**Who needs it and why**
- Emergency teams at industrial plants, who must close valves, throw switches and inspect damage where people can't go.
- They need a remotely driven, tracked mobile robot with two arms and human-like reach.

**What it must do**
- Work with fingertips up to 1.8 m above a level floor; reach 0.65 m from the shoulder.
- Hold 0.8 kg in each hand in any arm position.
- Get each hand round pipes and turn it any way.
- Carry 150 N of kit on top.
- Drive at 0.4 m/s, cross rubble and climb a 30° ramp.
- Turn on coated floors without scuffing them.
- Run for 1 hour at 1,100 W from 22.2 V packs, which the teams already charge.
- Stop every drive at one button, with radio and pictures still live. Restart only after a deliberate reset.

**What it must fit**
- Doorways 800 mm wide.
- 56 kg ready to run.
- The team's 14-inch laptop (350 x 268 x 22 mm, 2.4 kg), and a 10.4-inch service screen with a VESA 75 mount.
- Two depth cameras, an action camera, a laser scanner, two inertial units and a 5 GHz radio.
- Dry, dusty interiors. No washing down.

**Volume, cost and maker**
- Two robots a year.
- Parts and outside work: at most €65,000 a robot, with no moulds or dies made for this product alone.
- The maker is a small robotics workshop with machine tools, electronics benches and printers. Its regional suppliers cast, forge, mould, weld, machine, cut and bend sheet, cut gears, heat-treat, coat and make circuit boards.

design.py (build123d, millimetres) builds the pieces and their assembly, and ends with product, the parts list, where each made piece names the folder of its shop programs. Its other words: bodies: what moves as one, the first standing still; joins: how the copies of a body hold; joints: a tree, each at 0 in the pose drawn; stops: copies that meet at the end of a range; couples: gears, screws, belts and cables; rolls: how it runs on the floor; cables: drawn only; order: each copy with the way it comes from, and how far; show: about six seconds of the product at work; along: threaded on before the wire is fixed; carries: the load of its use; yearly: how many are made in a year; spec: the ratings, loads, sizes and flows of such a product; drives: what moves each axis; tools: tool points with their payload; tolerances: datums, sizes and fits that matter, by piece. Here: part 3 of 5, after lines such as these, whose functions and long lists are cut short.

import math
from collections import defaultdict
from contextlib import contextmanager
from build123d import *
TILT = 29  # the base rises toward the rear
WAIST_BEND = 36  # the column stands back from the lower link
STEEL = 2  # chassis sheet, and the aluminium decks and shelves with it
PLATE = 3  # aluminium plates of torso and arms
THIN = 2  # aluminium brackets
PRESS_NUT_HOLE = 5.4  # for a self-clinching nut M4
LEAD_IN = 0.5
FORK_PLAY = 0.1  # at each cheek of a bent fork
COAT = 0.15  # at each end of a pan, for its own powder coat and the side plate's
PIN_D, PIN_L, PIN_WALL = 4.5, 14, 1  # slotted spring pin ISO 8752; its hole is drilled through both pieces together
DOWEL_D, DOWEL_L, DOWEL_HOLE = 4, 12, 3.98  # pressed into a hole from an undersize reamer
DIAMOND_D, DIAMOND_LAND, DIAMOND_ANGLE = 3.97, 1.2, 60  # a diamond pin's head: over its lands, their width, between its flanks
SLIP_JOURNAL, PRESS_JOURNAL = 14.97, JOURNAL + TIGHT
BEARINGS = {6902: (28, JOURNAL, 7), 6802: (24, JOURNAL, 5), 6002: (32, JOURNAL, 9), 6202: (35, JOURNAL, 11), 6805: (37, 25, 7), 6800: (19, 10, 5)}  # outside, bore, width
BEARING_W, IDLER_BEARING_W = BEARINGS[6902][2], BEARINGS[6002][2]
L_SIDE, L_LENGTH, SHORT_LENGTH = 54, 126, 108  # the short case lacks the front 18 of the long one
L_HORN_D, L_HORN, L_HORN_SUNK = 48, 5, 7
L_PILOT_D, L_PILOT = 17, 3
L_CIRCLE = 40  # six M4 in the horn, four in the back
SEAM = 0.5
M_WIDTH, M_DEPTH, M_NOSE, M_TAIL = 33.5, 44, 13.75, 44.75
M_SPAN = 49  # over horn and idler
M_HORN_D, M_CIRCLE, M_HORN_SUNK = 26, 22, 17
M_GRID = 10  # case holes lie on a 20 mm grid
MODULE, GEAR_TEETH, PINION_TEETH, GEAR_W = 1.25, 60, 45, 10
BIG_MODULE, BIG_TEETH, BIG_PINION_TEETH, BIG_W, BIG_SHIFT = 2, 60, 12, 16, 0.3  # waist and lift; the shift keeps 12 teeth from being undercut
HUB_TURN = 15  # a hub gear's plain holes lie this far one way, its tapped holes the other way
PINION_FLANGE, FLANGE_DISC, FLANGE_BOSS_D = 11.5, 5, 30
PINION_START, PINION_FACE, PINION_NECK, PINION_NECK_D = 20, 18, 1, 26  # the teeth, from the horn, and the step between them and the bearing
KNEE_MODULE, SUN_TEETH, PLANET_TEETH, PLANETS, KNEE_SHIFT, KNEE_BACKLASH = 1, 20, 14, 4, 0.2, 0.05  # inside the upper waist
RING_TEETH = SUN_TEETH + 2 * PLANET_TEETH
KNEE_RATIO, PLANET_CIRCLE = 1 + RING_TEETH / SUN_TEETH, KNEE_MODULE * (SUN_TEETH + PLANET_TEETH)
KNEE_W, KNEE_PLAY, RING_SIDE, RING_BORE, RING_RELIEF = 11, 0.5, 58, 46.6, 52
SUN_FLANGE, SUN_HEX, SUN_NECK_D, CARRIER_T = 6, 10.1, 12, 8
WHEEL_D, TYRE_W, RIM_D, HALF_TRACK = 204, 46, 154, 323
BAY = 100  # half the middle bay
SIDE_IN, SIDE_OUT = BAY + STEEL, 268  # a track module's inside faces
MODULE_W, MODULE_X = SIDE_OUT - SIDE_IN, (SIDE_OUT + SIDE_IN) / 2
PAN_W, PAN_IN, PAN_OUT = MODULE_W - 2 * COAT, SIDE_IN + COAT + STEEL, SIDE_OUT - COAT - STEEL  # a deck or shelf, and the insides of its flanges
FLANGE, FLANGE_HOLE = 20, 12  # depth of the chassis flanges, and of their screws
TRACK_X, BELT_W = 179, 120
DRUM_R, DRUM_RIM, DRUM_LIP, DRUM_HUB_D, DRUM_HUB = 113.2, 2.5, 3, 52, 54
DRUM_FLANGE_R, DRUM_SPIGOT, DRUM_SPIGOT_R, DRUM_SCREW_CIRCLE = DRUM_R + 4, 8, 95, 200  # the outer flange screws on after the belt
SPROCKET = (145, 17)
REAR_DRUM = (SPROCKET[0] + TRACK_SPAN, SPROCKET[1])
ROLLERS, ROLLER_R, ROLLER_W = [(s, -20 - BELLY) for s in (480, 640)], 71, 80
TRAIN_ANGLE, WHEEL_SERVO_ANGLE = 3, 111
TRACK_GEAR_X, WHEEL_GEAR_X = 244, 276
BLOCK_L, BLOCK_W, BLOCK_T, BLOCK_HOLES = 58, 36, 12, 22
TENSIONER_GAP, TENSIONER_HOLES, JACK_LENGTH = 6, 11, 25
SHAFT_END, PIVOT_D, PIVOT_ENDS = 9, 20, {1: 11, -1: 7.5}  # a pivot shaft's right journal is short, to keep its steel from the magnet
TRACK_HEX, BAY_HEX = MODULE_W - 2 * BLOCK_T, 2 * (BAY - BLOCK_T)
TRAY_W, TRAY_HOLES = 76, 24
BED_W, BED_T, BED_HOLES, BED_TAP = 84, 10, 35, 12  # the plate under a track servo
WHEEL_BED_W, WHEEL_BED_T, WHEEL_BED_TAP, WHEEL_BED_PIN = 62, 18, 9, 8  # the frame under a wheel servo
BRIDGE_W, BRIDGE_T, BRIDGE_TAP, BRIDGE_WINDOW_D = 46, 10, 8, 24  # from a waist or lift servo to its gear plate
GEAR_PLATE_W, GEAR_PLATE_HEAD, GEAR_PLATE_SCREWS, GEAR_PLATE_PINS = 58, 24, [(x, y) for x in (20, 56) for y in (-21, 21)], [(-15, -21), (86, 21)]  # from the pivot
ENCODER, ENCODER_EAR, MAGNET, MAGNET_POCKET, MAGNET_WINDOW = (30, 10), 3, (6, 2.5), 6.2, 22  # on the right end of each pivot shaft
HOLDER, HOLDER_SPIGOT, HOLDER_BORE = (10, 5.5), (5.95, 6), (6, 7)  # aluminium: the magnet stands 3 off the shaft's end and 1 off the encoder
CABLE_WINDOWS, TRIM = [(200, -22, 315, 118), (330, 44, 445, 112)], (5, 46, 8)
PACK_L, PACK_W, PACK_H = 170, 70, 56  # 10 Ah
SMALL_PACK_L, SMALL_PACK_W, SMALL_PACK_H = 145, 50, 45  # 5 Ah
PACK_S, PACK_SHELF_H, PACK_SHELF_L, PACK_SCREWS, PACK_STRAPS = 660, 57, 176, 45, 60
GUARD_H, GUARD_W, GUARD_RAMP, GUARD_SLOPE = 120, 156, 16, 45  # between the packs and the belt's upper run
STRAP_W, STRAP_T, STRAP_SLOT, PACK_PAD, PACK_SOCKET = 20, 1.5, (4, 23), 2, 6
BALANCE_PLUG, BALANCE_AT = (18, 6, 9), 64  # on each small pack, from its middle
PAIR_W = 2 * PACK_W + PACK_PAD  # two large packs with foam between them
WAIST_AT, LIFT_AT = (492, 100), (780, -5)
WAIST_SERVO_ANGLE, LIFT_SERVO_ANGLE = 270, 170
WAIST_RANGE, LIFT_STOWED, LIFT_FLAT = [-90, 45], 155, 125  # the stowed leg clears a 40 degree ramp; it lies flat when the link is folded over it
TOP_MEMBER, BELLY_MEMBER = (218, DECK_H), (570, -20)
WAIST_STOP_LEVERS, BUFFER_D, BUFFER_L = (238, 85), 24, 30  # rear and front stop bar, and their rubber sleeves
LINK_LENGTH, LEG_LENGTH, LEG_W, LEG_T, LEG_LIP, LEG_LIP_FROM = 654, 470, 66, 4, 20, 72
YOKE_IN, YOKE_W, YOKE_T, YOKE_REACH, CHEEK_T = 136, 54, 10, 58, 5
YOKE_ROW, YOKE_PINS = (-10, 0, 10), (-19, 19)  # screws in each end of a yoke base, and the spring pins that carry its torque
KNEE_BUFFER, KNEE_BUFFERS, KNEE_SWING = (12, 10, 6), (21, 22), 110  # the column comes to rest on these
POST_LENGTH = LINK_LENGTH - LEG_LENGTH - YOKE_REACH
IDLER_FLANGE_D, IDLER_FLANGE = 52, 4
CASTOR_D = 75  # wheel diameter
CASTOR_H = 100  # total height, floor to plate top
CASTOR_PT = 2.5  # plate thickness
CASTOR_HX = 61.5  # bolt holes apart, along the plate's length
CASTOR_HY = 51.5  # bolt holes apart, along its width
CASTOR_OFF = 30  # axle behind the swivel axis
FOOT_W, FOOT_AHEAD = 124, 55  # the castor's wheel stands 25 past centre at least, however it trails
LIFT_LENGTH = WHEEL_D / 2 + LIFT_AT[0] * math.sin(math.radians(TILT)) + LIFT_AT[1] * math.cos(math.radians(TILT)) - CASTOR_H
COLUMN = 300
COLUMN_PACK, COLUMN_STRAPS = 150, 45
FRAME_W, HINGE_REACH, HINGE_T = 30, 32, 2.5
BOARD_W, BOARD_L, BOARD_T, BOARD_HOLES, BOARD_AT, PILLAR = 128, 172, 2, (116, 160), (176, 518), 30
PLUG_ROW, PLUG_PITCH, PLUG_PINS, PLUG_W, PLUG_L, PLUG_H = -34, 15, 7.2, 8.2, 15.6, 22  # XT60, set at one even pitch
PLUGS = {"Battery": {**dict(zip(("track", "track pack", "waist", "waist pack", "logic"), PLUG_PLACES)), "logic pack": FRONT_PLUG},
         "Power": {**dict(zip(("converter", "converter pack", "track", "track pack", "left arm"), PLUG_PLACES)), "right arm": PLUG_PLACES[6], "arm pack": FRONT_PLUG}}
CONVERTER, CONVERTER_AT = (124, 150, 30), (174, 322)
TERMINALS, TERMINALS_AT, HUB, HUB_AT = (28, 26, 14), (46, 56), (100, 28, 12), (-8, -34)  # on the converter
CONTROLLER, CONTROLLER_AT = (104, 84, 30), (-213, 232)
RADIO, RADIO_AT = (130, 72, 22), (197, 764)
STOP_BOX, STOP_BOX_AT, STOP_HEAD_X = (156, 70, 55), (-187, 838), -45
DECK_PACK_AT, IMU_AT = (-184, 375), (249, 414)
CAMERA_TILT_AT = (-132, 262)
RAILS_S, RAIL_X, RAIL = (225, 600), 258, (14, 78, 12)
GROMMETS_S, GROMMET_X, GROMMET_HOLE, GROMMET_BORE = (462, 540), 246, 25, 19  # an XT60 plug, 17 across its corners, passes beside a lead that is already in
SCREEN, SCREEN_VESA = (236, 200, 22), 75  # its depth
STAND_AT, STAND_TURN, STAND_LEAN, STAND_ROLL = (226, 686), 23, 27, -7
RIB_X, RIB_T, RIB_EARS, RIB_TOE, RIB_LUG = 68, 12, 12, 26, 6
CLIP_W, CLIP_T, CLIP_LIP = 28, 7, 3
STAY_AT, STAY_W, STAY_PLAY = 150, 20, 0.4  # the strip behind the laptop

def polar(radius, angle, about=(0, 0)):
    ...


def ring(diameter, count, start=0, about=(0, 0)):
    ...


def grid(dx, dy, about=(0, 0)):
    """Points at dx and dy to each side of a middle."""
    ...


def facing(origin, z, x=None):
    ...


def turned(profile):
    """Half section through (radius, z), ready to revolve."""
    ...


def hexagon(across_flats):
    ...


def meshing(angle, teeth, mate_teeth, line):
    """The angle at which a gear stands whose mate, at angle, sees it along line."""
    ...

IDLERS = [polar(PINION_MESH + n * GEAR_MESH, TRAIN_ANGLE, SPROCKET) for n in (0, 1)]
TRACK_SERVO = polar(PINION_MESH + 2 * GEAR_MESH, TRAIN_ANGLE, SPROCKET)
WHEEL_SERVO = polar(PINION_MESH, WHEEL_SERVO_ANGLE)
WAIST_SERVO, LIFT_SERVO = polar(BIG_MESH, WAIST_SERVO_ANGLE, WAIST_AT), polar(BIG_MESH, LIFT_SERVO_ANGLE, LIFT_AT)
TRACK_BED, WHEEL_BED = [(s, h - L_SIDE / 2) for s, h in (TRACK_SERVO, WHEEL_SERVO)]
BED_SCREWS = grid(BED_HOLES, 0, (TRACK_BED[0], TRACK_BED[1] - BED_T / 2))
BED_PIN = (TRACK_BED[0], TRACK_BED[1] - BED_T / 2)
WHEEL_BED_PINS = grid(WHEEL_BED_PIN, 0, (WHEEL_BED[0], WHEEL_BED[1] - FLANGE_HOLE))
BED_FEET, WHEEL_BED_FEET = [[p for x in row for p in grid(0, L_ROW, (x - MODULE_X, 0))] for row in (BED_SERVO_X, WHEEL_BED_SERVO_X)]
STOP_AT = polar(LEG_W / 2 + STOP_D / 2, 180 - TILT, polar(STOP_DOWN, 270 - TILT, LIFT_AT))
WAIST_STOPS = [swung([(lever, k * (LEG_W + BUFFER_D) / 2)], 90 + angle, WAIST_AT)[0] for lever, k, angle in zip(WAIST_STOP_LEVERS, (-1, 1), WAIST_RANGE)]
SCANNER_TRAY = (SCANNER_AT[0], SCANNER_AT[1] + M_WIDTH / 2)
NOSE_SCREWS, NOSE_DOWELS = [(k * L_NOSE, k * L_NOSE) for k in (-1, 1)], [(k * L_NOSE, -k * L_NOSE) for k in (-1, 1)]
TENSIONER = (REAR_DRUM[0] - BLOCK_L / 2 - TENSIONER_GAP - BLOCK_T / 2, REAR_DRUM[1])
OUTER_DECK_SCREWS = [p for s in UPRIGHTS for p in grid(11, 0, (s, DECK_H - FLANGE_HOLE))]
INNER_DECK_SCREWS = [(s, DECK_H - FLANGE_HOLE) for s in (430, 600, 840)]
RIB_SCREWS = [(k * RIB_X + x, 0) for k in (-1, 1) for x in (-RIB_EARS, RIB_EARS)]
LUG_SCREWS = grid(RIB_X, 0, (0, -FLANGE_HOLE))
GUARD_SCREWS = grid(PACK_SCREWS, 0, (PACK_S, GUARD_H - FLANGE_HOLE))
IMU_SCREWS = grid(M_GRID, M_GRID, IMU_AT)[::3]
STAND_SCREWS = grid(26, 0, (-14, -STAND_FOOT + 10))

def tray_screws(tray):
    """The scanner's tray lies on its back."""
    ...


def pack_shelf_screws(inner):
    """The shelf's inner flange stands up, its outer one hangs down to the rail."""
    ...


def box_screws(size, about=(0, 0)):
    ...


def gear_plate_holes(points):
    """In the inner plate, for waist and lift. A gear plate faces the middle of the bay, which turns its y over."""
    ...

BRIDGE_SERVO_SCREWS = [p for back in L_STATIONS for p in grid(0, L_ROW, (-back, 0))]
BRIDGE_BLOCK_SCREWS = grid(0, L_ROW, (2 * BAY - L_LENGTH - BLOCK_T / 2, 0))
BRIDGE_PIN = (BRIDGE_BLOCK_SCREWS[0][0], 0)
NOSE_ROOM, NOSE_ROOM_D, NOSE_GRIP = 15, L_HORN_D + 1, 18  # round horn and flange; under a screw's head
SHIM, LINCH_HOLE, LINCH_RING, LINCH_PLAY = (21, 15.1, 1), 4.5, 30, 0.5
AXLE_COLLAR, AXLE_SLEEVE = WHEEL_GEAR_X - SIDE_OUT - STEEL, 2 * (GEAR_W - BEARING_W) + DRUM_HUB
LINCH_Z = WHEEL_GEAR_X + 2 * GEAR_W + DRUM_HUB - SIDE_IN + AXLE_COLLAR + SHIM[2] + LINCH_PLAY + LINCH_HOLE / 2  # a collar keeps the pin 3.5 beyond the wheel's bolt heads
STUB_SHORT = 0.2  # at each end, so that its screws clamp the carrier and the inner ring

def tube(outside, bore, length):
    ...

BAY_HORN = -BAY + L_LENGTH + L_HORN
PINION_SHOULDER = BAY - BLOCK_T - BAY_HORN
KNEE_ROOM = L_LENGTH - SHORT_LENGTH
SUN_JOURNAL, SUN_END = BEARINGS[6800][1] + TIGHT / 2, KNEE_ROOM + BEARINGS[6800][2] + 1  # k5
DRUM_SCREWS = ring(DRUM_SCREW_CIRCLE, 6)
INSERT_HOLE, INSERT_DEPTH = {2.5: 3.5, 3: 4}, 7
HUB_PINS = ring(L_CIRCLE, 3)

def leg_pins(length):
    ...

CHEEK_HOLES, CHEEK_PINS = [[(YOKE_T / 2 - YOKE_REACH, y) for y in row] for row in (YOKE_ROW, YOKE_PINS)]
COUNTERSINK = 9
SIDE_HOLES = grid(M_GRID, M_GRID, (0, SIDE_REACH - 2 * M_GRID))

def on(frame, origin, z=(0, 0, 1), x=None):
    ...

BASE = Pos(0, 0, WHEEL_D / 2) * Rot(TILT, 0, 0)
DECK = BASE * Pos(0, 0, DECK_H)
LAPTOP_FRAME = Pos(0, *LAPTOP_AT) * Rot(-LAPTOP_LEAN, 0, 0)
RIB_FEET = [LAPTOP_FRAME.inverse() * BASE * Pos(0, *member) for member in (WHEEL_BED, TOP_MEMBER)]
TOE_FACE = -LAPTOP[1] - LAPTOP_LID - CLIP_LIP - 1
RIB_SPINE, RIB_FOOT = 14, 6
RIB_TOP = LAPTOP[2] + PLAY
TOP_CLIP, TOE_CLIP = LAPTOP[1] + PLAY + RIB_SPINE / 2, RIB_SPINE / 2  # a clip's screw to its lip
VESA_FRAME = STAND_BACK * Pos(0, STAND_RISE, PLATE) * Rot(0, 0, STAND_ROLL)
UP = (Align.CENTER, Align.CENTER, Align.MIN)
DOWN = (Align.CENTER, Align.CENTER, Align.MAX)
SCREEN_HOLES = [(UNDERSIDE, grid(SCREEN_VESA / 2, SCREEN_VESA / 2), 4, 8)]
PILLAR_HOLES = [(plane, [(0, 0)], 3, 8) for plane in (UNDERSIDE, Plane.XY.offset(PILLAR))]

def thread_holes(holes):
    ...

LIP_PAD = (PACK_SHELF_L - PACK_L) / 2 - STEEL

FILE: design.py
def make_screen_shell():
    with BuildPart() as shell:
        with BuildSketch():
            RectangleRounded(SCREEN[0] - 4, SCREEN[1] - 4, 6)
        extrude(amount=SCREEN[2] / 2)
        thread_holes(SCREEN_HOLES)
    return shell.part


def make_screen_face():
    with BuildPart() as face:
        with BuildSketch():
            RectangleRounded(*SCREEN[:2], 2)
        extrude(amount=SCREEN[2] / 2)
        with Locations((0, 0, SCREEN[2] / 2)):
            Box(SCREEN[0] - 24, SCREEN[1] - 28, 2, mode=Mode.SUBTRACT)
    return face.part


def make_plug(board_half):
    """A mated XT60 pair as one solid, its pins through the board"""
    with BuildPart() as plug:
        Box(PLUG_W, PLUG_L, PLUG_H, align=UP)
        chamfer(plug.edges().filter_by(Axis.Z).group_by(Axis.Y)[0], 2.5)
        with Locations(*grid(PLUG_W / 2, 0)), Locations((0, 0, board_half)):  # where the halves part
            Box(2 * SEAM, PLUG_L, SEAM, mode=Mode.SUBTRACT)
        with Locations(*grid(0, PLUG_PINS / 2)):
            Cylinder(2.2, BOARD_T + 1.5, align=DOWN)
    return plug.part


def make_pillar():
    with BuildPart() as pillar:
        extrude(hexagon(6), PILLAR)
        thread_holes(PILLAR_HOLES)
    return pillar.part


def make_grommet():
    r, bore = GROMMET_HOLE / 2, GROMMET_BORE / 2
    with BuildPart() as grommet:
        revolve(turned([(bore, 2), (r + 2.5, 2), (r + 2.5, 0), (r, 0), (r, -STEEL), (r + 0.8, -STEEL), (r - 0.5, -STEEL - 2), (bore, -STEEL - 2)]))
    return grommet.part


def make_edge_trim():
    """On the sheet's edge at z = 0."""
    with BuildPart() as trim:
        with Locations((0, 0, (TRIM[0] - STEEL) / 2)):
            Box(*TRIM, align=DOWN)
        fillet(trim.edges().filter_by(Axis.Y).group_by(Axis.Z)[-1], STEEL)
        Box(STEEL, *TRIM[1:], align=DOWN, mode=Mode.SUBTRACT)
    return trim.part


# ================================================================ standard parts
BUTTON = {2.5: (4.7, 1.4, 1.5), 3: (5.7, 1.65, 2), 4: (7.6, 2.2, 2.5), 5: (9.5, 2.75, 3), 6: (10.5, 3.3, 4), 8: (14, 4.4, 5)}  # head, its height, key
CAP = {4: (7, 4, 3), 5: (8.5, 5, 4)}


def make_screw(size, length, standard="ISO7380"):
    with BuildPart() as screw:
        shank = [(0, -length), (size / 2, -length)]
        if standard == "ISO10642":
            top, key = 0, 2.5
            revolve(turned([*shank, (size / 2, (size - COUNTERSINK) / 2), (COUNTERSINK / 2, 0), (0, 0)]))
        else:
            head, top, key = (BUTTON if standard == "ISO7380" else CAP)[size]
            crown = [(head / 2, top / 5), (head / 4 + 0.3, top)] if standard == "ISO7380" else [(head / 2, top)]
            revolve(turned([*shank, (size / 2, 0), (head / 2, 0), *crown, (0, top)]))
        extrude(Pos(Z=top) * hexagon(key), -size / 3, mode=Mode.SUBTRACT)
    return screw.part


def make_nut(size, across_flats, height):
    with BuildPart() as nut:
        extrude(hexagon(across_flats), height)
        Hole(size / 2)
    return nut.part


def make_ring(outside, bore, width):
    with BuildPart() as part:
        tube(outside, bore, width)
    return part.part


def make_inner_ring(size):
    outside, bore, width = BEARINGS[size]
    return make_ring(round(bore + (outside - bore) * 0.32, 1), bore, width)


def make_outer_ring(size):
    outside, bore, width = BEARINGS[size]
    return make_ring(outside, round(bore + (outside - bore) * 0.32 + 0.4, 1), width)


LINCH_WIRE, LINCH_LIFT = 1.5, 4.5
LINCH_ANGLE = WHEEL_SERVO_ANGLE + 150  # the pin goes in from above
LINCH_SEATED = LINCH_RING / 2 - 4 - SLIP_JOURNAL / 2  # until its head lies on the axle


def make_linch_pin():
    with BuildPart() as pin:
        Cylinder(LINCH_HOLE / 2 - 0.05, LINCH_RING + 1, rotation=(0, 90, 0))
        with Locations((1.5 - LINCH_RING / 2, 0, -1)):
            Box(5, 4, LINCH_LIFT + 3, align=UP)
        with Locations((0, 0, LINCH_LIFT)):
            Torus(LINCH_RING / 2 - 1.5, LINCH_WIRE / 2 + 0.02, mode=Mode.SUBTRACT)
    return pin.part


def make_linch_ring():
    """Folded down over the axle's end."""
    with BuildPart() as spring, Locations((0, 0, LINCH_LIFT)):
        Torus(LINCH_RING / 2 - 1.5, LINCH_WIRE / 2)
    return spring.part


def make_spring_pin():
    with BuildPart() as pin:
        Cylinder(PIN_D / 2, PIN_L, align=DOWN)
        chamfer(pin.edges().filter_by(GeomType.CIRCLE), LEAD_IN)
        Hole(PIN_D / 2 - PIN_WALL)
        Box(0.5, PIN_D, PIN_L, align=(Align.CENTER, Align.MAX, Align.MAX), mode=Mode.SUBTRACT)
    return pin.part


def make_dowel(diameter, length):
    with BuildPart() as pin:
        Cylinder(diameter / 2, length, align=UP)
        chamfer(pin.edges().filter_by(GeomType.CIRCLE), diameter / 10)
    return pin.part


def make_diamond_pin():
    """Its upper half is pressed in like a dowel. Its head bears on two lands, at +y and -y, and leaves the hole free along x."""
    r, shank, head = DIAMOND_D / 2, DOWEL_D / 2, DOWEL_L / 2
    slope = math.tan(math.radians(DIAMOND_ANGLE / 2))
    side = DIAMOND_LAND / 2 + slope * math.sqrt(r**2 - (DIAMOND_LAND / 2)**2)
    with BuildPart() as pin:
        revolve(turned([(0, 0), (r - LEAD_IN, 0), (r, LEAD_IN), (r, head), (shank, head), (shank, DOWEL_L - LEAD_IN), (shank - LEAD_IN, DOWEL_L), (0, DOWEL_L)]))
        with BuildSketch() as relief:
            Circle(DOWEL_D)
            Polygon((side, 0), (0, side / slope), (-side, 0), (0, -side / slope), align=None, mode=Mode.SUBTRACT)
        extrude(relief.sketch, head, mode=Mode.SUBTRACT)
    return pin.part


def make_press_nut():
    with BuildPart() as nut:
        revolve(turned([(2, -0.9), (PRESS_NUT_HOLE / 2, -0.9), (PRESS_NUT_HOLE / 2, 0), (3.95, 0), (3.95, 2), (2, 2)]))
    return nut.part


def make_insert(size):
    with BuildPart() as insert:
        Cylinder(INSERT_HOLE[size] / 2, 4, align=DOWN)
        Hole(size / 2)
    return insert.part

# ================================================================ putting it together
# Screws in metal go in with medium threadlocker; the open gears get a dry-film lubricant.
# The servos have no holding brakes. When the drives are cut, each relay shorts its large servos through a resistor, so that their motors brake:
# the torso then sinks at 16 degrees a second at most, until a waist meets its rubber buffer or the hands meet the floor. Elbows and wrists are held by their gears' friction only.
PLACES, BODIES = defaultdict(list), defaultdict(list, base=[])
JOINS, JOINTS, COUPLES, DRIVES, TOOLS, STOPS, TYRES = [], [], [], [], [], [], []
STEPS = [[]]
SIDES = {1: "left", -1: "right"}
L_TORQUE, L_SPEED = 44, 198  # N m, and degrees a second at 24 V; no higher peak is known
SHORT_TORQUE = 25.3  # of the 100 W servo
L_DRIVE = {"rated": L_TORQUE, "peak": L_TORQUE, "speed": L_SPEED}
M_DRIVE = {"rated": 5.3, "peak": 10.6, "speed": 180}  # peak is the stall torque, and half of it is taken as rated, for minutes at a time
S_DRIVE = {"rated": 3, "peak": 6, "speed": 378}
MESH_EFFICIENCY = 0.97


def point(frame, local=(0, 0, 0)):
    return tuple(round(v, 4) for v in (frame * Pos(*local)).position)


def way(frame, local=(0, 0, 1)):
    return tuple(round(v, 6) for v in (frame * Pos(*local)).position - frame.position)


def copy(piece, place, body):
    PLACES[piece].append(place)
    BODIES[body].append(f"{piece}-{len(PLACES[piece])}")
    return BODIES[body][-1]


def step(names, frame, local=(0, 0, 1), travel=60):
    STEPS[-1].append({"put": names, "from": way(frame, local), "travel": travel} if STEPS[-1] else {"put": names})


def put(piece, place, body, local=(0, 0, 1), travel=60):
    """One copy, which comes from its own direction local."""
    name = copy(piece, place, body)
    step([name], place, local, travel)
    return name


def lay(piece, place, body, how):
    name = copy(piece, place, body)
    STEPS[-1].append({"put": [name], "in_place": how})
    return name


@contextmanager
def group(name, frame, local=(0, 0, 1), travel=100):
    STEPS.append([])
    yield
    steps = STEPS.pop()
    STEPS[-1].append({"group": name, "steps": steps})
    first = not any("put" in s for s in STEPS[-1])
    STEPS[-1].append({"put": ["@" + name]} if first else {"put": ["@" + name], "from": way(frame, local), "travel": travel})


def fasten(piece, frames, body):
    names = [copy(piece, frame, body) for frame in frames]
    step(names, frames[0], travel=float(piece.rpartition("x")[2]) + 3 if "x" in piece else PIN_L + 3)
    return names


def spots(frame, points, z=0, flip=False):
    """Frames at points of a plane, looking up from it or down."""
    return [on(frame, (*p, z), (0, 0, -1 if flip else 1)) for p in points]


def screws(size, frames, body):
    return fasten("Screw " + size, frames, body)


def press_in(piece, frames, host, body):
    JOINS.extend([name, host, "press"] for name in fasten(piece, frames, body))  # nuts are clinched, inserts are melted in with a hot tip


def hinge(name, carrier, frame, limits=None, axis=None):
    """A body turns on its carrier about the frame's z; joint and body share the name."""
    JOINTS.append({"name": name, "type": "hinge", "on": carrier, "moves": name, "at": point(frame), "axis": axis or way(frame), **({"range": limits} if limits else {})})


def servo(size, case_place, horn_place, case_body, horn_body, local=(0, 0, 1), travel=60):
    pair = [copy(size + " servo", case_place, case_body), copy(size + " horn", horn_place, horn_body)]
    step(pair, case_place, local, travel)
    return pair


def bearing(size, place, host, host_body, shaft_body, local=(0, 0, 1)):
    """Pressed into its host; gives the inner ring."""
    rings = [copy(f"Bearing {size} outer", place, host_body), copy(f"Bearing {size} inner", place, shaft_body)]
    step(rings, place, local, 20)
    JOINS.append([rings[0], host, "press"])
    return rings[1]


def shaft_bearing(size, shoulder, shaft, body, housing_body="base"):
    """Pressed on a shaft by its inner ring, on the bench; its outer ring later slides into its seat."""
    rings = [copy(f"Bearing {size} outer", shoulder, housing_body), copy(f"Bearing {size} inner", shoulder, body)]
    step(rings, shoulder, travel=20)
    JOINS.append([rings[1], shaft, "press"])


def pins(frames, host, body):
    press_in("Spring pin", frames, host, body)


def enters(frame, *moves):
    """The last step's way in has several straight moves, from its place outward."""
    STEPS[-1][-1] = {"put": STEPS[-1][-1]["put"], "path": [way(frame, move) for move in moves]}


def geared(joint, pair, ratio, meshes, at_horn=L_TORQUE):
    torque = round(at_horn * ratio * MESH_EFFICIENCY**meshes)
    DRIVES.append({"joint": joint, "by": pair, "rated": torque, "peak": torque, "speed": round(L_SPEED / ratio)})


def mesh(follower, driver, ratio, between):
    COUPLES.append({"follows": follower, "drive": driver, "ratio": -ratio, "between": between})


# ---------------------------------------------------------------- base
X_AXIS = (1, 0, 0)
NAMED = {}  # gears, shafts and stubs that later steps refer to


def across(x, at, look, angle=0):
    """A frame on the base at x and (s, h), its z along +x or -x."""
    return on(BASE, (x, *at), (look, 0, 0), (0, *polar(1, angle)))


def wall(x, points, look):
    return [across(x, p, look) for p in points]


def block(x, at, look, angle=0):
    """A bearing block on the plate face at x, screwed from behind the plate."""
    put("Bearing block", across(x, at, look, angle), "base")
    screws("M5x12", wall(x - look * STEEL, ring(2 * BLOCK_HOLES, 2, angle, at), -look), "base")


def track_shafts(k):
    side = SIDES[k]
    return {f"{side} track": SPROCKET, f"{side} rear drum": REAR_DRUM, f"{side} front roller": ROLLERS[0], f"{side} rear roller": ROLLERS[1]}


def track_blocks(k, x, look):
    for at in (REAR_DRUM, *ROLLERS):
        block(x, at, look)
    put("Tensioner", across(x, TENSIONER, look), "base")
    screws("M4x12", wall(x - look * STEEL, grid(0, TENSIONER_HOLES, TENSIONER), -look), "base")
    tip = on(BASE, (x + look * BLOCK_T / 2, REAR_DRUM[0] - BLOCK_L / 2, REAR_DRUM[1]), (0, -1, 0))
    fasten("Jack screw M5x25", [tip * Pos(Z=JACK_LENGTH)], "base")  # it pushes the block back, whose own screws then hold the setting


PIVOTS = {"lower waist": (WAIST_AT, 90, WAIST_SERVO, WAIST_SERVO_ANGLE), "lift": (LIFT_AT, 270 - TILT, LIFT_SERVO, LIFT_SERVO_ANGLE)}


def on_the_nose(piece, front, body):
    """A housing on a servo's front face; gives its copy. A dowel places it and a diamond pin keeps it from turning.
    The diamond pin is pressed in with its lands facing across the line to the dowel, so that the holes' distance may differ."""
    dowel, diamond = [Vector(*p, -DOWEL_L / 2) for p in NOSE_DOWELS]
    with group(f"{piece.lower()} {len(PLACES[piece]) + 1}", front):
        name = put(piece, front, body)
        for pin, at in (("Dowel 4x12", dowel), ("Diamond pin 4x12", diamond)):
            JOINS.append([put(pin, on(front, at, x=diamond - dowel), body, (0, 0, -1), DOWEL_L), name, "press"])
    fasten("Cap screw M4x25", spots(front, NOSE_SCREWS, NOSE_GRIP), body)
    return name


def pivot_servo(joint):
    at, leg_angle, servo_at, line = PIVOTS[joint]
    body, case = joint + " pinion", across(BAY_HORN, servo_at, 1, line)
    horn = across(BAY_HORN, servo_at, 1, meshing(leg_angle + HUB_TURN, BIG_TEETH, BIG_PINION_TEETH, line))
    bridge = on(case, (L_SIDE / 2, 0, -L_HORN), X_AXIS, (0, 0, 1))
    with group(joint + " drive", case, travel=120):
        pair = servo("Large", case, horn, "base", body)
        flange = put("Pinion flange", horn, body)
        screws("M4x12", spots(horn, ring(L_CIRCLE, 6), FLANGE_DISC), body)
        on_the_nose("Pinion block", case * Pos(Z=-L_HORN), "base")
        with group(body, horn):
            NAMED[body] = put("Pinion shaft", horn, body)
            shaft_bearing(6805, on(horn, (0, 0, PINION_START - PINION_NECK), (0, 0, -1)), NAMED[body], body)
            shaft_bearing(6902, horn * Pos(Z=PINION_SHOULDER), NAMED[body], body)
        JOINS.append([NAMED[body], flange, "press"])
        NAMED[joint + " bridge"] = put("Servo bridge", bridge, "base")
        screws("M4x16", spots(bridge, BRIDGE_SERVO_SCREWS, BRIDGE_T), "base")
    screws("M4x10", wall(-SIDE_IN, ring(L_CIRCLE, 4, line + 45, servo_at), -1), "base")
    hinge(body, "base", horn)
    geared(joint, pair, BIG_TEETH / BIG_PINION_TEETH, 1)
    return bridge


def inner_plate(k):
    plate = put("Inner plate", across(BAY if k > 0 else -SIDE_IN, (0, 0), 1), "base")
    press_in("Press nut M4", wall(k * SIDE_IN, tray_screws(BELLY_MEMBER) + tray_screws(SCANNER_TRAY), k), plate, "base")
    block(k * SIDE_IN, SPROCKET, k, TRAIN_ANGLE)
    track_blocks(k, k * SIDE_IN, k)
    for (at, *_, line), holes, pin_holes in zip(PIVOTS.values(), gear_plate_holes(GEAR_PLATE_SCREWS), gear_plate_holes(GEAR_PLATE_PINS)):
        if k > 0:
            gear_plate = put("Gear plate", across(BAY, at, -1, line), "base")
            screws("M5x12", wall(SIDE_IN, holes, 1), "base")
            pins(wall(SIDE_IN, pin_holes, 1), gear_plate, "base")
        else:  # an absolute encoder reads the joint itself, behind the gears
            put("Bearing block", across(-BAY, at, 1), "base")
            put("Joint encoder", across(-SIDE_IN, at, -1), "base")
            screws("M5x16", wall(-SIDE_IN - ENCODER_EAR, grid(BLOCK_HOLES, 0, at), -1), "base")
    for _, bottom, rear, top in CABLE_WINDOWS:
        edge = on(BASE, (k * (BAY + STEEL / 2), rear, top - 11 - TRIM[1] / 2), (0, -1, 0))
        JOINS.append([put("Edge trim", edge, "base", travel=10), plate, "glue"])


def pivot(joint, leg_piece, length, end_piece):
    """A hexagon shaft with its gear and hub, two legs and the block between their ends; gives the legs and that block's frame."""
    at, leg_angle, *_ = PIVOTS[joint]
    place = across(0, at, 1, leg_angle + HUB_TURN)
    link = BASE * Pos(0, *at) * Rot(leg_angle - 90, 0, 0)
    end = on(link, (0, 0, length), (0, 0, -1), (1 if leg_angle == 90 else -1, 0, 0))
    shaft = put("Pivot shaft", place, joint)
    hubs, legs = {}, []
    for k, piece, z in ((1, "Pivot gear", YOKE_IN / 2 - BIG_W), (-1, "Hub gear", -YOKE_IN / 2)):
        hubs[k] = put(piece, place * Pos(Z=z), joint, (0, 0, k))
        JOINS.append([hubs[k], shaft, "press"])
        web = on(link, (k * (YOKE_IN / 2 + LEG_T), 0, 0), (-k, 0, 0), (0, -k, 0))
        legs.append(put(leg_piece, web, joint, (0, 0, -1)))
        screws("M4x20" if k > 0 else "M4x12", spots(web, ring(L_CIRCLE, 6, 90), flip=True), joint)
        if k > 0:
            fasten("Nut M4", spots(web, ring(L_CIRCLE, 6, 90), LEG_T + GEAR_W), joint)
            block_between = put(end_piece, end, joint, (0, 0, -1))
        screws("M4x12", spots(web, [(x, length - YOKE_T / 2) for x in YOKE_ROW], flip=True), joint)
        pins(spots(web, HUB_PINS, flip=True), hubs[k], joint)
        pins(spots(web, leg_pins(length)[len(HUB_PINS):], flip=True), block_between, joint)
        put("Pivot spacer", across(k * (YOKE_IN / 2 + LEG_T), at, k, leg_angle + HUB_TURN), joint)
        shaft_bearing(6202 if k > 0 else 6902, across(k * BAY_HEX / 2, at, k), shaft, joint)
    tip = on(place, (0, 0, -BAY_HEX / 2 - PIVOT_ENDS[-1]), (0, 0, -1))
    holder = put("Magnet holder", tip, joint, travel=15)
    JOINS.extend([[holder, shaft, "glue"], [put("Magnet", tip * Pos(Z=HOLDER[1] - MAGNET[1]), joint, travel=10), holder, "glue"]])
    mesh(joint + " pinion", joint, BIG_TEETH / BIG_PINION_TEETH, [NAMED[joint + " pinion"], hubs[1]])
    return legs, end


def castor(foot):
    place = on(foot, (0, FOOT_AHEAD, 0), x=(0, 1, 0))
    axle = on(place, (-CASTOR_OFF, 0, CASTOR_D / 2 - CASTOR_H), (0, 1, 0))
    parts = [copy("Castor plate", place, "lift"), copy("Castor fork", place, "castor swivel"), copy("Castor wheel", place, "castor wheel")]
    step(parts, place, (0, 0, -1))
    for x, y in grid(CASTOR_HX / 2, CASTOR_HY / 2):  # these go in from the side, over the axle
        screws("M8x12", [on(place, (x, y, -CASTOR_PT), (0, 0, -1))], "lift")
        enters(place, (0, 0, -15), (0, y, 0))
    hinge("castor swivel", "lift", place)
    hinge("castor wheel", "castor swivel", axle, axis=X_AXIS)
    TYRES.append(["castor wheel", parts[2]])


def middle_bay():
    """On its wheels the robot stands on three points, so the controller then allows only poses whose weight turns the link forward with 30 N m or more:
    from each of these a stop lets it sink forward onto the front buffer, away from the stop button.
    The link folds back only on the tracks, over the lift leg laid flat; the leg is stowed, clear of ramps and stairs, once the link is 20 degrees off its rest."""
    inner_plate(-1)
    bridges = {joint: pivot_servo(joint) for joint in PIVOTS}
    hinge("lower waist", "base", across(0, WAIST_AT, 1), WAIST_RANGE)
    JOINTS[-1]["after"] = {"lift": LIFT_FLAT, "upper waist": WAIST_BEND}
    hinge("lift", "base", across(0, LIFT_AT, 1), [0, LIFT_STOWED])
    with group("lower link", BASE):
        link_legs, bridge = pivot("lower waist", "Link leg", LEG_LENGTH, "Yoke base")
        put("Link post", bridge * Pos(Z=-POST_LENGTH / 2), "lower waist", (0, 0, -1))
        screws("M4x16", spots(bridge, ring(L_CIRCLE, 6), YOKE_T), "lower waist")
    enters(BASE, (PIVOT_ENDS[-1] + HOLDER[1] + 1, 0, 0), (0, *polar(150, WAIST_SERVO_ANGLE + 180)))
    with group("lift leg", BASE):
        lift_legs, foot = pivot("lift", "Lift leg", LIFT_LENGTH, "Castor foot")
        castor(foot)
    enters(BASE, (PIVOT_ENDS[-1] + HOLDER[1] + 1, 0, 0), (0, *polar(250, LIFT_SERVO_ANGLE + 180)))
    STOPS.append({"joint": "lift", "at": 0, "between": [lift_legs[0], put("Stop bar", across(0, STOP_AT, 1), "base", travel=220)]})
    for angle, at in zip(WAIST_RANGE, WAIST_STOPS):
        with group(f"waist stop at {angle}", BASE, X_AXIS, 220):
            bar = put("Stop bar", across(0, at, 1), "base")
            sleeves = [put("Buffer sleeve", across(k * (YOKE_IN / 2 + LEG_T - (LEG_LIP + BUFFER_L) / 2), at, k), "base") for k in SIDES]
        JOINS.extend([sleeve, bar, "glue"] for sleeve in sleeves)
        STOPS.append({"joint": "lower waist", "at": angle, "between": [link_legs[0], sleeves[0]]})
    screws("M6x12", wall(-SIDE_IN, [STOP_AT, *WAIST_STOPS], -1), "base")
    with group("left inner plate", BASE, X_AXIS):
        inner_plate(1)
    screws("M6x12", wall(SIDE_IN, [STOP_AT, *WAIST_STOPS], 1), "base")
    for joint, bridge in bridges.items():
        screws("M4x16", spots(bridge, BRIDGE_BLOCK_SCREWS, BRIDGE_T), "base")
        pins(spots(bridge, [BRIDGE_PIN], PIN_L / 2), NAMED[joint + " bridge"], "base")
    put("Cross member", BASE * Pos(0, *BELLY_MEMBER), "base", (0, 0, -1))
    member_screws(BELLY_MEMBER, "M4x8")


def member_screws(at, size):
    for k in SIDES:
        screws(size, wall(k * (BAY - COAT - STEEL), tray_screws(at), -k), "base")


def cross_member(piece, at):
    """One of the two that carry the laptop's ribs."""
    place = BASE * Pos(0, *at)
    with group(piece.lower(), place, travel=150):
        member = put(piece, place, "base")
        press_in("Press nut M4", spots(place, RIB_SCREWS, -STEEL, True), member, "base")
        if piece == "Nose member":
            press_in("Press nut M4", [on(place, (x, STEEL - TRAY_W / 2, z), (0, 1, 0)) for x, z in LUG_SCREWS], member, "base")
    member_screws(at, "M4x12" if piece == "Nose member" else "M4x10")


def servo_gear(place, body):
    NAMED[body] = put("Hub gear", place, body)
    screws("M4x16", spots(place, ring(L_CIRCLE, 6, HUB_TURN), GEAR_W), body)


def bedded_servo(k, name, at, x, angle, comes_from):
    """A track's or a wheel's bed with a large servo; gives the servo and its gear's place. A track's gear goes on first, as it dips through the bed."""
    piece, thickness, feet, size = ("Servo bed", BED_T, BED_FEET, "M4x16") if at == TRACK_SERVO else ("Wheel bed", WHEEL_BED_T, WHEEL_BED_FEET, "M4x25")
    place, body = BASE * Pos(k * MODULE_X, at[0], at[1] - L_SIDE / 2) * Rot(0, 0, 90 - 90 * k), name + " servo"
    gear, case = across(k * x, at, k, angle), across(k * x, at, k)
    with group(name + " bed", BASE, comes_from, 200):
        NAMED[name + " bed"] = put(piece, place * Pos(Z=-thickness), "base")
        with group(name + " drive", place):
            pair = servo("Large", case, gear * Rot(0, 0, HUB_TURN), "base", body)
            if at == TRACK_SERVO:
                servo_gear(gear, body)
        screws(size, spots(place, feet, -thickness, True), "base")
    hinge(body, "base", gear, axis=X_AXIS)
    return pair, gear


def drum_shaft(k, body, at, driven):
    place = across(k * TRACK_X, at, k, TRAIN_ANGLE)
    drum = put("Track drum", place, body)
    press_in("Insert M3x4", spots(place, DRUM_SCREWS, BELT_W / 2 + DRUM_LIP - DRUM_SPIGOT), drum, body)
    put("Hub gear", on(place, (0, 0, -DRUM_HUB / 2), (0, 0, -1)), body)
    put("Hub gear", place * Pos(Z=DRUM_HUB / 2), body)
    shaft = put("Track shaft", place * Pos(Z=MODULE_X - TRACK_X), body, travel=160)
    fasten("Cap screw M4x70", spots(place, ring(L_CIRCLE, 3, HUB_TURN), DRUM_HUB / 2 + GEAR_W), body)
    put("Drum spacer", on(place, (0, 0, -DRUM_HUB / 2 - GEAR_W), (0, 0, -1)), body)
    put("Drum spacer" if driven else "Rear spacer", place * Pos(Z=DRUM_HUB / 2 + GEAR_W), body)
    if driven:
        NAMED[body] = put("Track pinion", place * Pos(Z=TRACK_GEAR_X - TRACK_X), body)
    return drum, shaft


def end_screw(place, body):
    put("Large washer", place, body, travel=10)
    screws("M6x12", [place * Pos(Z=1.6)], body)


def idler_carrier(k):
    place = across(k * SIDE_OUT, SPROCKET, -k, TRAIN_ANGLE)
    with group(SIDES[k] + " idler carrier", place):
        carrier = put("Idler carrier", place, "base")
        JOINS.extend([put("Idler stub", stub, "base", travel=20), carrier, "press"] for stub in wall(k * (SIDE_OUT - STUB_SHORT), IDLERS, -k))
    screws("M5x12", wall(k * (SIDE_OUT + STEEL), ring(2 * BLOCK_HOLES, 2, TRAIN_ANGLE, SPROCKET), k), "base")
    screws("M6x12", wall(k * (SIDE_OUT + STEEL), IDLERS, k), "base")


def idler(k, body, at, angle):
    place = across(k * TRACK_GEAR_X, at, k, angle)
    with group(body, place, (0, 0, -1)):
        gear = put("Idler gear", place, body)
        bearing(6002, place, gear, body, "base", (0, 0, -1))
    end_screw(across(k * TRACK_GEAR_X, at, -k), "base")
    hinge(body, "base", place, axis=X_AXIS)
    return gear


def battery_shelf(k):
    place = BASE * Pos(k * MODULE_X, PACK_S, PACK_SHELF_H) * Rot(0, 0, 90 - 90 * k)
    with group(SIDES[k] + " battery shelf", BASE, (k, 0, 0), 200):
        shelf = put("Battery shelf", place, "base")
        press_in("Press nut M4", wall(k * PAN_IN, pack_shelf_screws(True), k), shelf, "base")
        press_in("Press nut M4", wall(k * PAN_OUT, pack_shelf_screws(False), -k), shelf, "base")
        JOINS.append([put("Large pad", place, "base"), shelf, "glue"])
        JOINS.extend([put("Lip pad", lip, "base"), shelf, "glue"] for lip in spots(place, grid(0, (PACK_L + LIP_PAD) / 2), 2 * STEEL))
    with group(SIDES[k] + " pack guard", BASE, (k, 0, 0), 200):
        guard = put("Pack guard", BASE * Pos(k * SIDE_IN, PACK_S, GUARD_H) * Rot(0, 0, 90 - 90 * k), "base")
        press_in("Press nut M4", wall(k * (SIDE_IN + STEEL), GUARD_SCREWS, k), guard, "base")
    screws("M4x8", wall(k * BAY, pack_shelf_screws(True) + GUARD_SCREWS, -k), "base")
    return shelf, place


def strapped(piece, places, held, body):
    for place in places:
        name = lay(piece, place, body, "tied")
        JOINS.extend([name, other, "tie"] for other in held)  # a strap closes by its hook-and-loop lap, and opens to change the pack


def fuse(pack, body, amps=30):
    piece, _, number = pack.rpartition("-")
    length, height = (PACK_L, PACK_H) if piece == "Large pack" else (SMALL_PACK_L, SMALL_PACK_H)
    NAMED[pack] = put(f"Fuse plug {amps} A", on(PLACES[piece][int(number) - 1], (0, -length / 2, height / 2), (0, -1, 0)), body, travel=PACK_SOCKET + 2)
    JOINS.append([NAMED[pack], pack, "press"])  # its contacts grip the socket's, and it pulls off by hand


def small_pack(place, strap_piece, host, body, balance):
    JOINS.append([put("Small pad", place, body), host, "glue"])
    pack = put("Small pack", place * Pos(Z=PACK_PAD), body)
    strapped(strap_piece, [place * Pos(Y=y) for y in (-COLUMN_STRAPS, COLUMN_STRAPS)], [host, pack], body)
    fuse(pack, body)
    JOINS.append([put("Balance plug", place * Pos(Z=PACK_PAD) * balance.location, body, travel=10), pack, "glue"])


def track_module(k):
    side, outward = SIDES[k], (k, 0, 0)
    track, idlers = f"{side} track", [f"{side} first idler", f"{side} second idler"]
    angles = [meshing(TRAIN_ANGLE, PINION_TEETH, GEAR_TEETH, TRAIN_ANGLE)]
    for _ in idlers:
        angles.append(meshing(angles[-1], GEAR_TEETH, GEAR_TEETH, TRAIN_ANGLE))
    pair, _ = bedded_servo(k, track, TRACK_SERVO, TRACK_GEAR_X, angles[2], outward)
    screws("M5x12", wall(k * BAY, BED_SCREWS, -k), "base")
    NAMED[side + " axle"] = put("Wheel axle", across(k * SIDE_IN, (0, 0), k, LINCH_ANGLE), "base")
    screws("M6x12", wall(k * BAY, [(0, 0)], -k), "base")
    drums = {}
    for body, at in track_shafts(k).items():
        with group(body, BASE, outward, 200):
            if at in ROLLERS:
                shaft = put("Track shaft", across(k * MODULE_X, at, k), body)
                put("Road roller", across(k * MODULE_X, at, k), body, travel=180)
            else:
                drums[body], shaft = drum_shaft(k, body, at, at == SPROCKET)
            for j in SIDES:
                shaft_bearing(6902, across(k * MODULE_X + j * TRACK_HEX / 2, at, j), shaft, body)
        hinge(body, "base", across(k * TRACK_X, at, 1))
    shelf, tray_place = battery_shelf(k)
    belt = put("Track belt", across(k * TRACK_X, SPROCKET, 1), "base", (0, 0, k), 160)  # it slides on from the side, and the drums then get their outer flanges
    for body in drums:
        flange = across(k * (TRACK_X + BELT_W / 2 + DRUM_LIP), track_shafts(k)[body], k, TRAIN_ANGLE)
        put("Drum flange", flange, body)
        screws("M3x8", spots(flange, DRUM_SCREWS, -DRUM_SPIGOT / 2), body)
    with group(side + " outer plate", BASE, outward):
        NAMED[side + " outer plate"] = put("Outer plate", across(SIDE_OUT if k > 0 else -SIDE_OUT - STEEL, (0, 0), 1), "base")
        track_blocks(k, k * SIDE_OUT, -k)
        idler_carrier(k)
        gears = [idler(k, *args) for args in zip(idlers, IDLERS, angles)]
    screws("M5x12", wall(k * (SIDE_OUT + STEEL), BED_SCREWS, k), "base")
    pins(wall(k * (SIDE_OUT + STEEL), [BED_PIN], k), NAMED[track + " bed"], "base")  # drilled once the servo's mesh is set
    screws("M4x8", wall(k * (SIDE_OUT + STEEL), pack_shelf_screws(False), k), "base")
    mesh(idlers[0], track, PINION_TEETH / GEAR_TEETH, [gears[0], NAMED[track]])
    mesh(idlers[1], idlers[0], 1, gears[::-1])
    mesh(track + " servo", idlers[1], 1, [NAMED[track + " servo"], gears[1]])
    COUPLES.append({"follows": f"{side} rear drum", "drive": track, "between": list(drums.values())[::-1], "belt": belt})
    geared(track, pair, PINION_TEETH / GEAR_TEETH, 3)
    inner, outer = [tray_place * Location((j * (PAIR_W - PACK_W) / 2, 0, PACK_PAD), 90 - 90 * k) for j in (-1, 1)]
    packs = [put("Large pack", inner, "base", outward, 200)]
    JOINS.append([put("Divider pad", tray_place * Pos(Z=PACK_PAD + PACK_H / 2), "base", X_AXIS, 120), packs[0], "glue"])
    packs.append(put("Large pack", outer, "base", outward, 200))
    strapped("Long strap", [tray_place * Pos(Y=y) for y in (-PACK_STRAPS, PACK_STRAPS)], [shelf, *packs], "base")
    fuse(packs[0], "base", 30 if k > 0 else 50)
    fuse(packs[1], "base")


def wheel(k):
    angle = meshing(WHEEL_SERVO_ANGLE, PINION_TEETH, GEAR_TEETH, WHEEL_SERVO_ANGLE)
    pair, gear_place = bedded_servo(k, f"{SIDES[k]} wheel", WHEEL_SERVO, WHEEL_GEAR_X, angle, (0, 0, 1))
    screws("M4x10", wall(k * (SIDE_OUT + STEEL), tray_screws(WHEEL_BED), k), "base")
    pins(wall(k * (SIDE_OUT + STEEL), WHEEL_BED_PINS, k), NAMED[f"{SIDES[k]} wheel bed"], "base")  # drilled with the centres set on a gauge
    body, inner = f"{SIDES[k]} wheel", across(k * WHEEL_GEAR_X, (0, 0), k, WHEEL_SERVO_ANGLE)
    servo_gear(gear_place, body + " servo")  # it covers the pins
    outer, middle = on(inner, (0, 0, 2 * GEAR_W + DRUM_HUB), (0, 0, -1)), inner * Pos(Z=HALF_TRACK - WHEEL_GEAR_X)
    put("Axle collar", inner * Pos(Z=-AXLE_COLLAR), "base", travel=100)
    with group(body, inner):
        pinion = put("Wheel pinion", inner, body)
        bearing(6902, inner, pinion, body, "base", (0, 0, -1))
        parts = [copy("Wheel rim", middle, body), copy("Tyre", middle, body)]
        step(parts, inner)
        put("Axle sleeve", inner * Pos(Z=BEARING_W), "base", travel=80)
        with group(body + " flange", inner):
            bearing(6902, outer, put("Wheel flange gear", outer, body), body, "base", (0, 0, -1))
        fasten("Cap screw M4x70", spots(outer, ring(L_CIRCLE, 6), flip=True), body)
    collar = on(outer, (0, 0, 0), (0, 0, -1))
    put("Axle collar", collar, "base", travel=30)
    put("Shim washer", collar * Pos(Z=AXLE_COLLAR), "base", travel=20)
    linch = across(k * (SIDE_IN + LINCH_Z), (0, 0), k, LINCH_ANGLE) * Pos(X=LINCH_SEATED)
    JOINS.append([put("Linch pin", linch, "base", (-1, 0, 0), LINCH_RING), NAMED[SIDES[k] + " axle"], "clamp"])  # its spring ring keeps it in the cross hole
    lay("Linch ring", linch, "base", "opened")
    hinge(body, "base", middle, axis=X_AXIS)
    mesh(body + " servo", body, PINION_TEETH / GEAR_TEETH, [NAMED[body + " servo"], pinion])
    geared(body, pair, PINION_TEETH / GEAR_TEETH, 1)
    TYRES.append([body, parts[1]])


# ---------------------------------------------------------------- joints of the medium and small servos
def hinge_frame(axis, body):
    """About a servo's axis, its base toward the axis frame's +y; gives its own frame."""
    place = on(axis, (0, HINGE_REACH, 0), (0, -1, 0), (0, 0, 1))
    put("Hinge frame" if body != "head tilt" else "Bright hinge frame", place, body)
    return place


def beyond(axis):
    """On the outside of a hinge frame's base."""
    return on(axis, (0, HINGE_REACH, 0), (0, 1, 0), (0, 0, 1))


def cheek_screws(axis, body):
    screws("M2.5x6", spots(axis, ring(M_CIRCLE, 4, 45), M_SPAN / 2 + FORK_PLAY + HINGE_T), body)
    screws("M2.5x6", spots(axis, ring(M_CIRCLE, 2, 45), -M_SPAN / 2 - FORK_PLAY - HINGE_T, True), body)


def side_frame(place, body, size="M2.5x6"):
    put("Side frame", place, body)
    screws(size, spots(place, ring(M_CIRCLE, 4, 45), THIN), body)


def side_screws(place, body):
    for k in SIDES:
        screws("M2.5x6", [on(place, (k * (M_WIDTH / 2 + FORK_PLAY + THIN), *p), (k, 0, 0)) for p in SIDE_HOLES[::3]], body)


def servo_joint(name, carrier, frame, limits, pair, rating=M_DRIVE, axis=None):
    hinge(name, carrier, frame, limits, axis)
    DRIVES.append({"joint": name, "by": pair, **rating})


FRAMES = {"base": BASE}  # each link's own frame, for the cables that are tied to it


def sensor_tilt(name, piece, mount, turn=0):
    """A servo lies on the sheet at the mount's z = 0, and keeps its sensor level on wheels and on tracks."""
    case = on(mount, (0, 0, M_WIDTH / 2), X_AXIS, (0, 0, -1))
    axis = case * Rot(0, 0, 90 - TILT)
    with group(name, mount):
        pair = servo("Medium", case * Rot(0, 180, 0), axis, "base", name)
        with group(name + " head", axis, (0, 1, 0)):
            put(piece, beyond(axis) * Rot(0, 0, turn), name)
            screws("M2.5x6", spots(hinge_frame(axis, name), ring(M_CIRCLE, 4), HINGE_T), name)
        cheek_screws(axis, name)
    screws("M2.5x6", spots(mount, grid(M_GRID, M_GRID), -STEEL, True), "base")
    servo_joint(name, "base", case, [-16, 39], pair)


def scanner():
    tray = BASE * Pos(0, *SCANNER_TRAY) * Rot(180, 0, 0)
    with group("scanner tray", tray):
        put("Cross member", tray, "base")
        sensor_tilt("scanner tilt", "Laser scanner", tray, 180)
    enters(BASE, (0, 80, 0), (0, 0, 250))
    member_screws(SCANNER_TRAY, "M4x8")


# ---------------------------------------------------------------- decks
def deck_box(piece, size, at):
    name = put(piece, DECK * Pos(*at), "base")
    screws("M3x8", spots(DECK, box_screws(size, at), -STEEL, True), "base")
    return name


def plug_piece(lead):
    return "Inlet plug" if lead.endswith("pack") else "Outlet plug"


def deck_board(k, piece):
    centre = DECK * Pos(k * BOARD_AT[0], BOARD_AT[1])
    corners, place = grid(BOARD_HOLES[0] / 2, BOARD_HOLES[1] / 2), centre * Pos(Z=PILLAR)
    fasten("Pillar", spots(centre, corners), "base")
    screws("M3x8", spots(centre, corners, -STEEL, True), "base")
    with group(piece.lower(), place):
        name = put(piece, place, "base")
        for lead, at in PLUGS[piece.split()[0]].items():
            JOINS.append([put(plug_piece(lead), place * Pos(*at, BOARD_T), "base", travel=10), name, "solder"])  # only the board's half is soldered
    screws("M3x8", spots(place, corners, BOARD_T), "base")

def left_deck():
    converter = deck_box("Converter", CONVERTER, CONVERTER_AT)
    JOINS.append([put("USB hub", DECK * Pos(*CONVERTER_AT) * Pos(*HUB_AT, CONVERTER[2]), "base"), converter, "glue"])
    deck_box("Radio", RADIO, RADIO_AT)
    deck_board(1, "Power board")
    put("Inertial unit", DECK * Pos(*IMU_AT), "base")
    screws("M2.5x6", spots(DECK, IMU_SCREWS, THIN), "base")
    fasten("Nut M2.5", spots(DECK, IMU_SCREWS, -STEEL, True), "base")
    stand = DECK * Location(STAND_AT, STAND_TURN)
    screen = stand * VESA_FRAME
    with group("screen", DECK, travel=300):
        press_in("Press nut M4", spots(stand, STAND_SCREWS, PLATE), put("Screen stand", stand, "base"), "base")
        step([copy("Screen shell", screen, "base"), copy("Screen face", screen * Pos(Z=SCREEN[2] / 2), "base")], screen)
        screws("M4x8", spots(screen, grid(SCREEN_VESA / 2, SCREEN_VESA / 2), -PLATE, True), "base")
    screws("M4x8", spots(stand, STAND_SCREWS, -STEEL, True), "base")


def right_deck(name):
    deck_box("Controller", CONTROLLER, CONTROLLER_AT)
    box = DECK * Pos(*STOP_BOX_AT)
    step([copy("Stop box", box, "base"), copy("Stop head", box * Pos(STOP_HEAD_X, 0, STOP_BOX[2] + 6), "base")], box)
    screws("M3x8", spots(box, box_screws(STOP_BOX), -STEEL, True), "base")
    deck_board(-1, "Battery board")
    sensor_tilt("camera tilt", "Depth camera", DECK * Pos(*CAMERA_TILT_AT))  # it looks over the laptop; the floor ahead is left to the scanner and the head
    small_pack(DECK * Location(DECK_PACK_AT, -90), "Deck strap", name, "base", facing((11, -BALANCE_AT, SMALL_PACK_H), (0, 0, 1)))


def deck_unit(k):
    with group(SIDES[k] + " deck", DECK, travel=300):
        name = put(SIDES[k].title() + " deck", DECK, "base")
        press_in("Press nut M4", wall(k * PAN_IN, INNER_DECK_SCREWS + tray_screws(TOP_MEMBER), k), name, "base")
        press_in("Press nut M4", wall(k * PAN_OUT, OUTER_DECK_SCREWS, -k), name, "base")
        JOINS.extend([put("Grommet", DECK * Pos(k * GROMMET_X, s), "base", travel=10), name, "snap"] for s in GROMMETS_S)
        for s in RAILS_S[k < 0:]:
            place, holes = DECK * Pos(k * RAIL_X, s), grid(0, RAIL[1] / 2 - 10)
            with group(f"{SIDES[k]} rail at {s}", place):
                press_in("Insert M3x4", spots(place, holes, flip=True), put("Edge rail", place, "base"), "base")
            screws("M3x8", spots(place, holes, -STEEL, True), "base")
        left_deck() if k > 0 else right_deck(name)
    screws("M4x8", wall(k * BAY, INNER_DECK_SCREWS, -k), "base")
    screws("M4x8", wall(k * (SIDE_OUT + STEEL), OUTER_DECK_SCREWS, k), "base")


def laptop():
    ribs, clips = [LAPTOP_FRAME * Pos(X=k * RIB_X) for k in SIDES], []
    with group("laptop rack", BASE):
        put("Laptop stay", on(LAPTOP_FRAME, (0, RIB_SPINE + THIN, STAY_AT), (0, -1, 0)), "base")
        for side, place in zip(SIDES.values(), ribs):
            seats = {"Top clip": place * Pos(0, RIB_SPINE / 2, RIB_TOP) * Rot(0, 0, 180), "Toe clip": place * Pos(0, TOE_FACE - TOE_CLIP, RIB_TOE)}
            back = on(place, (0, RIB_SPINE, STAY_AT), (0, 1, 0))
            with group(side + " laptop rib", place, (0, -1, 0)):
                rib = put("Laptop rib", place, "base")
                press_in("Insert M3x4", list(seats.values()), rib, "base")
                press_in("Insert M3x4", [back], rib, "base")
            screws("M3x8", [back * Pos(Z=THIN)], "base")
            clips += seats.items()
    for foot in RIB_FEET:
        screws("M4x12", [frame for place in ribs for frame in spots(place * foot, grid(RIB_EARS, 0), RIB_FOOT)], "base")
    screws("M4x12", [on(place * RIB_FEET[0], (0, -TRAY_W / 2 - RIB_LUG, -FLANGE_HOLE), (0, -1, 0)) for place in ribs], "base")
    put("Laptop", LAPTOP_FRAME, "base")
    for piece, seat in clips:
        put(piece, seat, "base")
        enters(seat, (0, 0, CLIP_T + 1), (0, -30, 0))
        screws("M3x12", [seat * Pos(Z=CLIP_T)], "base")


# ---------------------------------------------------------------- torso, arms and head
LINK = BASE * Pos(0, *WAIST_AT)
KNEE = LINK * Pos(Z=LINK_LENGTH)
TORSO = KNEE * Rot(-WAIST_BEND, 0, 0)
BAR = TORSO * Pos(Z=COLUMN)
FRAMES.update({"lower waist": LINK, "upper waist": TORSO})


def yoke_base(axis, carrier):
    base = on(axis, (-YOKE_REACH, 0, 0), X_AXIS, (0, 0, 1))
    name = put("Yoke base", base, carrier)
    screws("M4x16", spots(base, ring(L_CIRCLE, 6), YOKE_T), carrier)
    return name, base


def cheek_fixings(axis, thickness, size, base, carrier):
    screws(size, spots(axis, CHEEK_HOLES, YOKE_IN / 2 + thickness), carrier)
    pins(spots(axis, CHEEK_PINS, YOKE_IN / 2 + thickness), base, carrier)


def close_yoke(axis, carrier, name):
    back = axis * Pos(Z=-YOKE_IN / 2 - CHEEK_T)
    with group(name + " idler cheek", axis, (0, 0, -1)):
        inner = bearing(6802, back, put("Idler cheek", back, carrier), carrier, name)
    JOINS.append([inner, NAMED[name + " stub"], "press"])
    screws("M4x12", spots(back, CHEEK_HOLES, flip=True), carrier)


def servo_stub(link_axis, name):
    stub = on(link_axis, (0, 0, YOKE_IN / 2 - L_HORN - L_LENGTH), (0, 0, -1))
    NAMED[name + " stub"] = put("Servo stub", stub, name)
    fasten("Countersunk screw M4x12", spots(stub, ring(L_CIRCLE, 4, 45), IDLER_FLANGE), name)


@contextmanager
def shoulder_yoke(axis, link_axis, carrier, name, limits):
    """About the frame's z, its base toward -x. The servo's case turns with the link, which is built inside the with; its horn stays on the yoke."""
    base, _ = yoke_base(axis, carrier)
    put("Drive cheek", axis * Pos(Z=YOKE_IN / 2), carrier)
    cheek_fixings(axis, CHEEK_T, "M4x12", base, carrier)
    with group(name, axis):
        servo_joint(name, carrier, axis, limits, servo("Large", link_axis * Pos(Z=YOKE_IN / 2), axis * Pos(Z=YOKE_IN / 2), name, carrier), L_DRIVE)
        servo_stub(link_axis, name)
        yield
    enters(axis, (0, 0, -L_PILOT - 1), (120, 0, 0))
    screws("M4x12", spots(axis, ring(L_CIRCLE, 6), YOKE_IN / 2 + CHEEK_T), carrier)
    close_yoke(axis, carrier, name)


@contextmanager
def planetary_yoke(axis, carrier, name):
    """The yoke carries the planets; the ring is fast on the servo's case, which turns with the torso, and the sun on its horn.
    At the short servo's full torque each planet's teeth take 630 N."""
    sun_body, ring_angle, gears_z = name + " sun", 270 - WAIST_BEND, YOKE_IN / 2 - KNEE_PLAY - KNEE_W
    angles = {line: line + (ring_angle - line) * RING_TEETH / PLANET_TEETH for line in range(0, 360, 360 // PLANETS)}
    base, seat_face = yoke_base(axis, carrier)
    buffers = [put("Knee buffer", place, carrier, travel=10) for place in spots(seat_face, grid(*KNEE_BUFFERS), YOKE_T)]
    JOINS.extend([buffer, base, "glue"] for buffer in buffers)
    with group("planet carrier", axis):
        place = on(axis, (0, 0, YOKE_IN / 2 + CARRIER_T), (0, 0, -1))
        cheek_copy = put("Carrier cheek", place, carrier)
        press_in("Dowel 6x18", spots(place, ring(PLANET_CIRCLE, PLANETS)), cheek_copy, carrier)
    cheek_fixings(axis, CARRIER_T, "M4x16", base, carrier)
    planets = {}
    case, horn = [axis * Location((0, 0, YOKE_IN / 2 - KNEE_ROOM), angle) for angle in (ring_angle, meshing(angles[0], PLANET_TEETH, SUN_TEETH, 180))]
    with group(name, axis):
        pair = servo("Short", case, horn, name, sun_body)
        with group(sun_body, horn):
            shaft = put("Sun shaft", horn, sun_body)
            sun = put("Sun gear", horn * Pos(Z=SUN_FLANGE + KNEE_PLAY), sun_body)
            JOINS.append([sun, shaft, "press"])
            shaft_bearing(6800, horn * Pos(Z=KNEE_ROOM), shaft, sun_body, carrier)
        fasten("Countersunk screw M4x12", spots(horn, ring(L_CIRCLE, 6), SUN_FLANGE), sun_body)
        for n, (line, angle) in enumerate(angles.items(), 1):  # from the side, under the sun's bearing; the ring then slides over them
            planets[f"planet {n}"] = put("Planet gear", axis * Location((*polar(PLANET_CIRCLE / 2, line), gears_z), angle), f"planet {n}", (*polar(1, line - angle), 0), 20)
        ring_gear = on_the_nose("Ring gear", case * Pos(Z=-L_HORN), name)
        servo_stub(axis * Rot(0, 0, ring_angle), name)
        yield
    enters(axis, (0, 0, KNEE_ROOM - SUN_END - KNEE_W), (120, 0, 0))
    close_yoke(axis, carrier, name)
    hinge(name, carrier, axis, [WAIST_BEND - KNEE_SWING, WAIST_BEND + KNEE_SWING])
    hinge(sun_body, carrier, axis)
    for (body, planet), place in zip(planets.items(), PLACES["Planet gear"]):
        hinge(body, carrier, place)
        mesh(body, name, -RING_TEETH / PLANET_TEETH, [planet, ring_gear])
    mesh(sun_body, "planet 1", PLANET_TEETH / SUN_TEETH, [sun, planets["planet 1"]])
    geared(name, pair, KNEE_RATIO, 2, SHORT_TORQUE)
    STOPS.extend({"joint": name, "at": WAIST_BEND + k * KNEE_SWING, "between": [NAMED[name + " plates"][k > 0], buffers[k < 0]]} for k in SIDES)
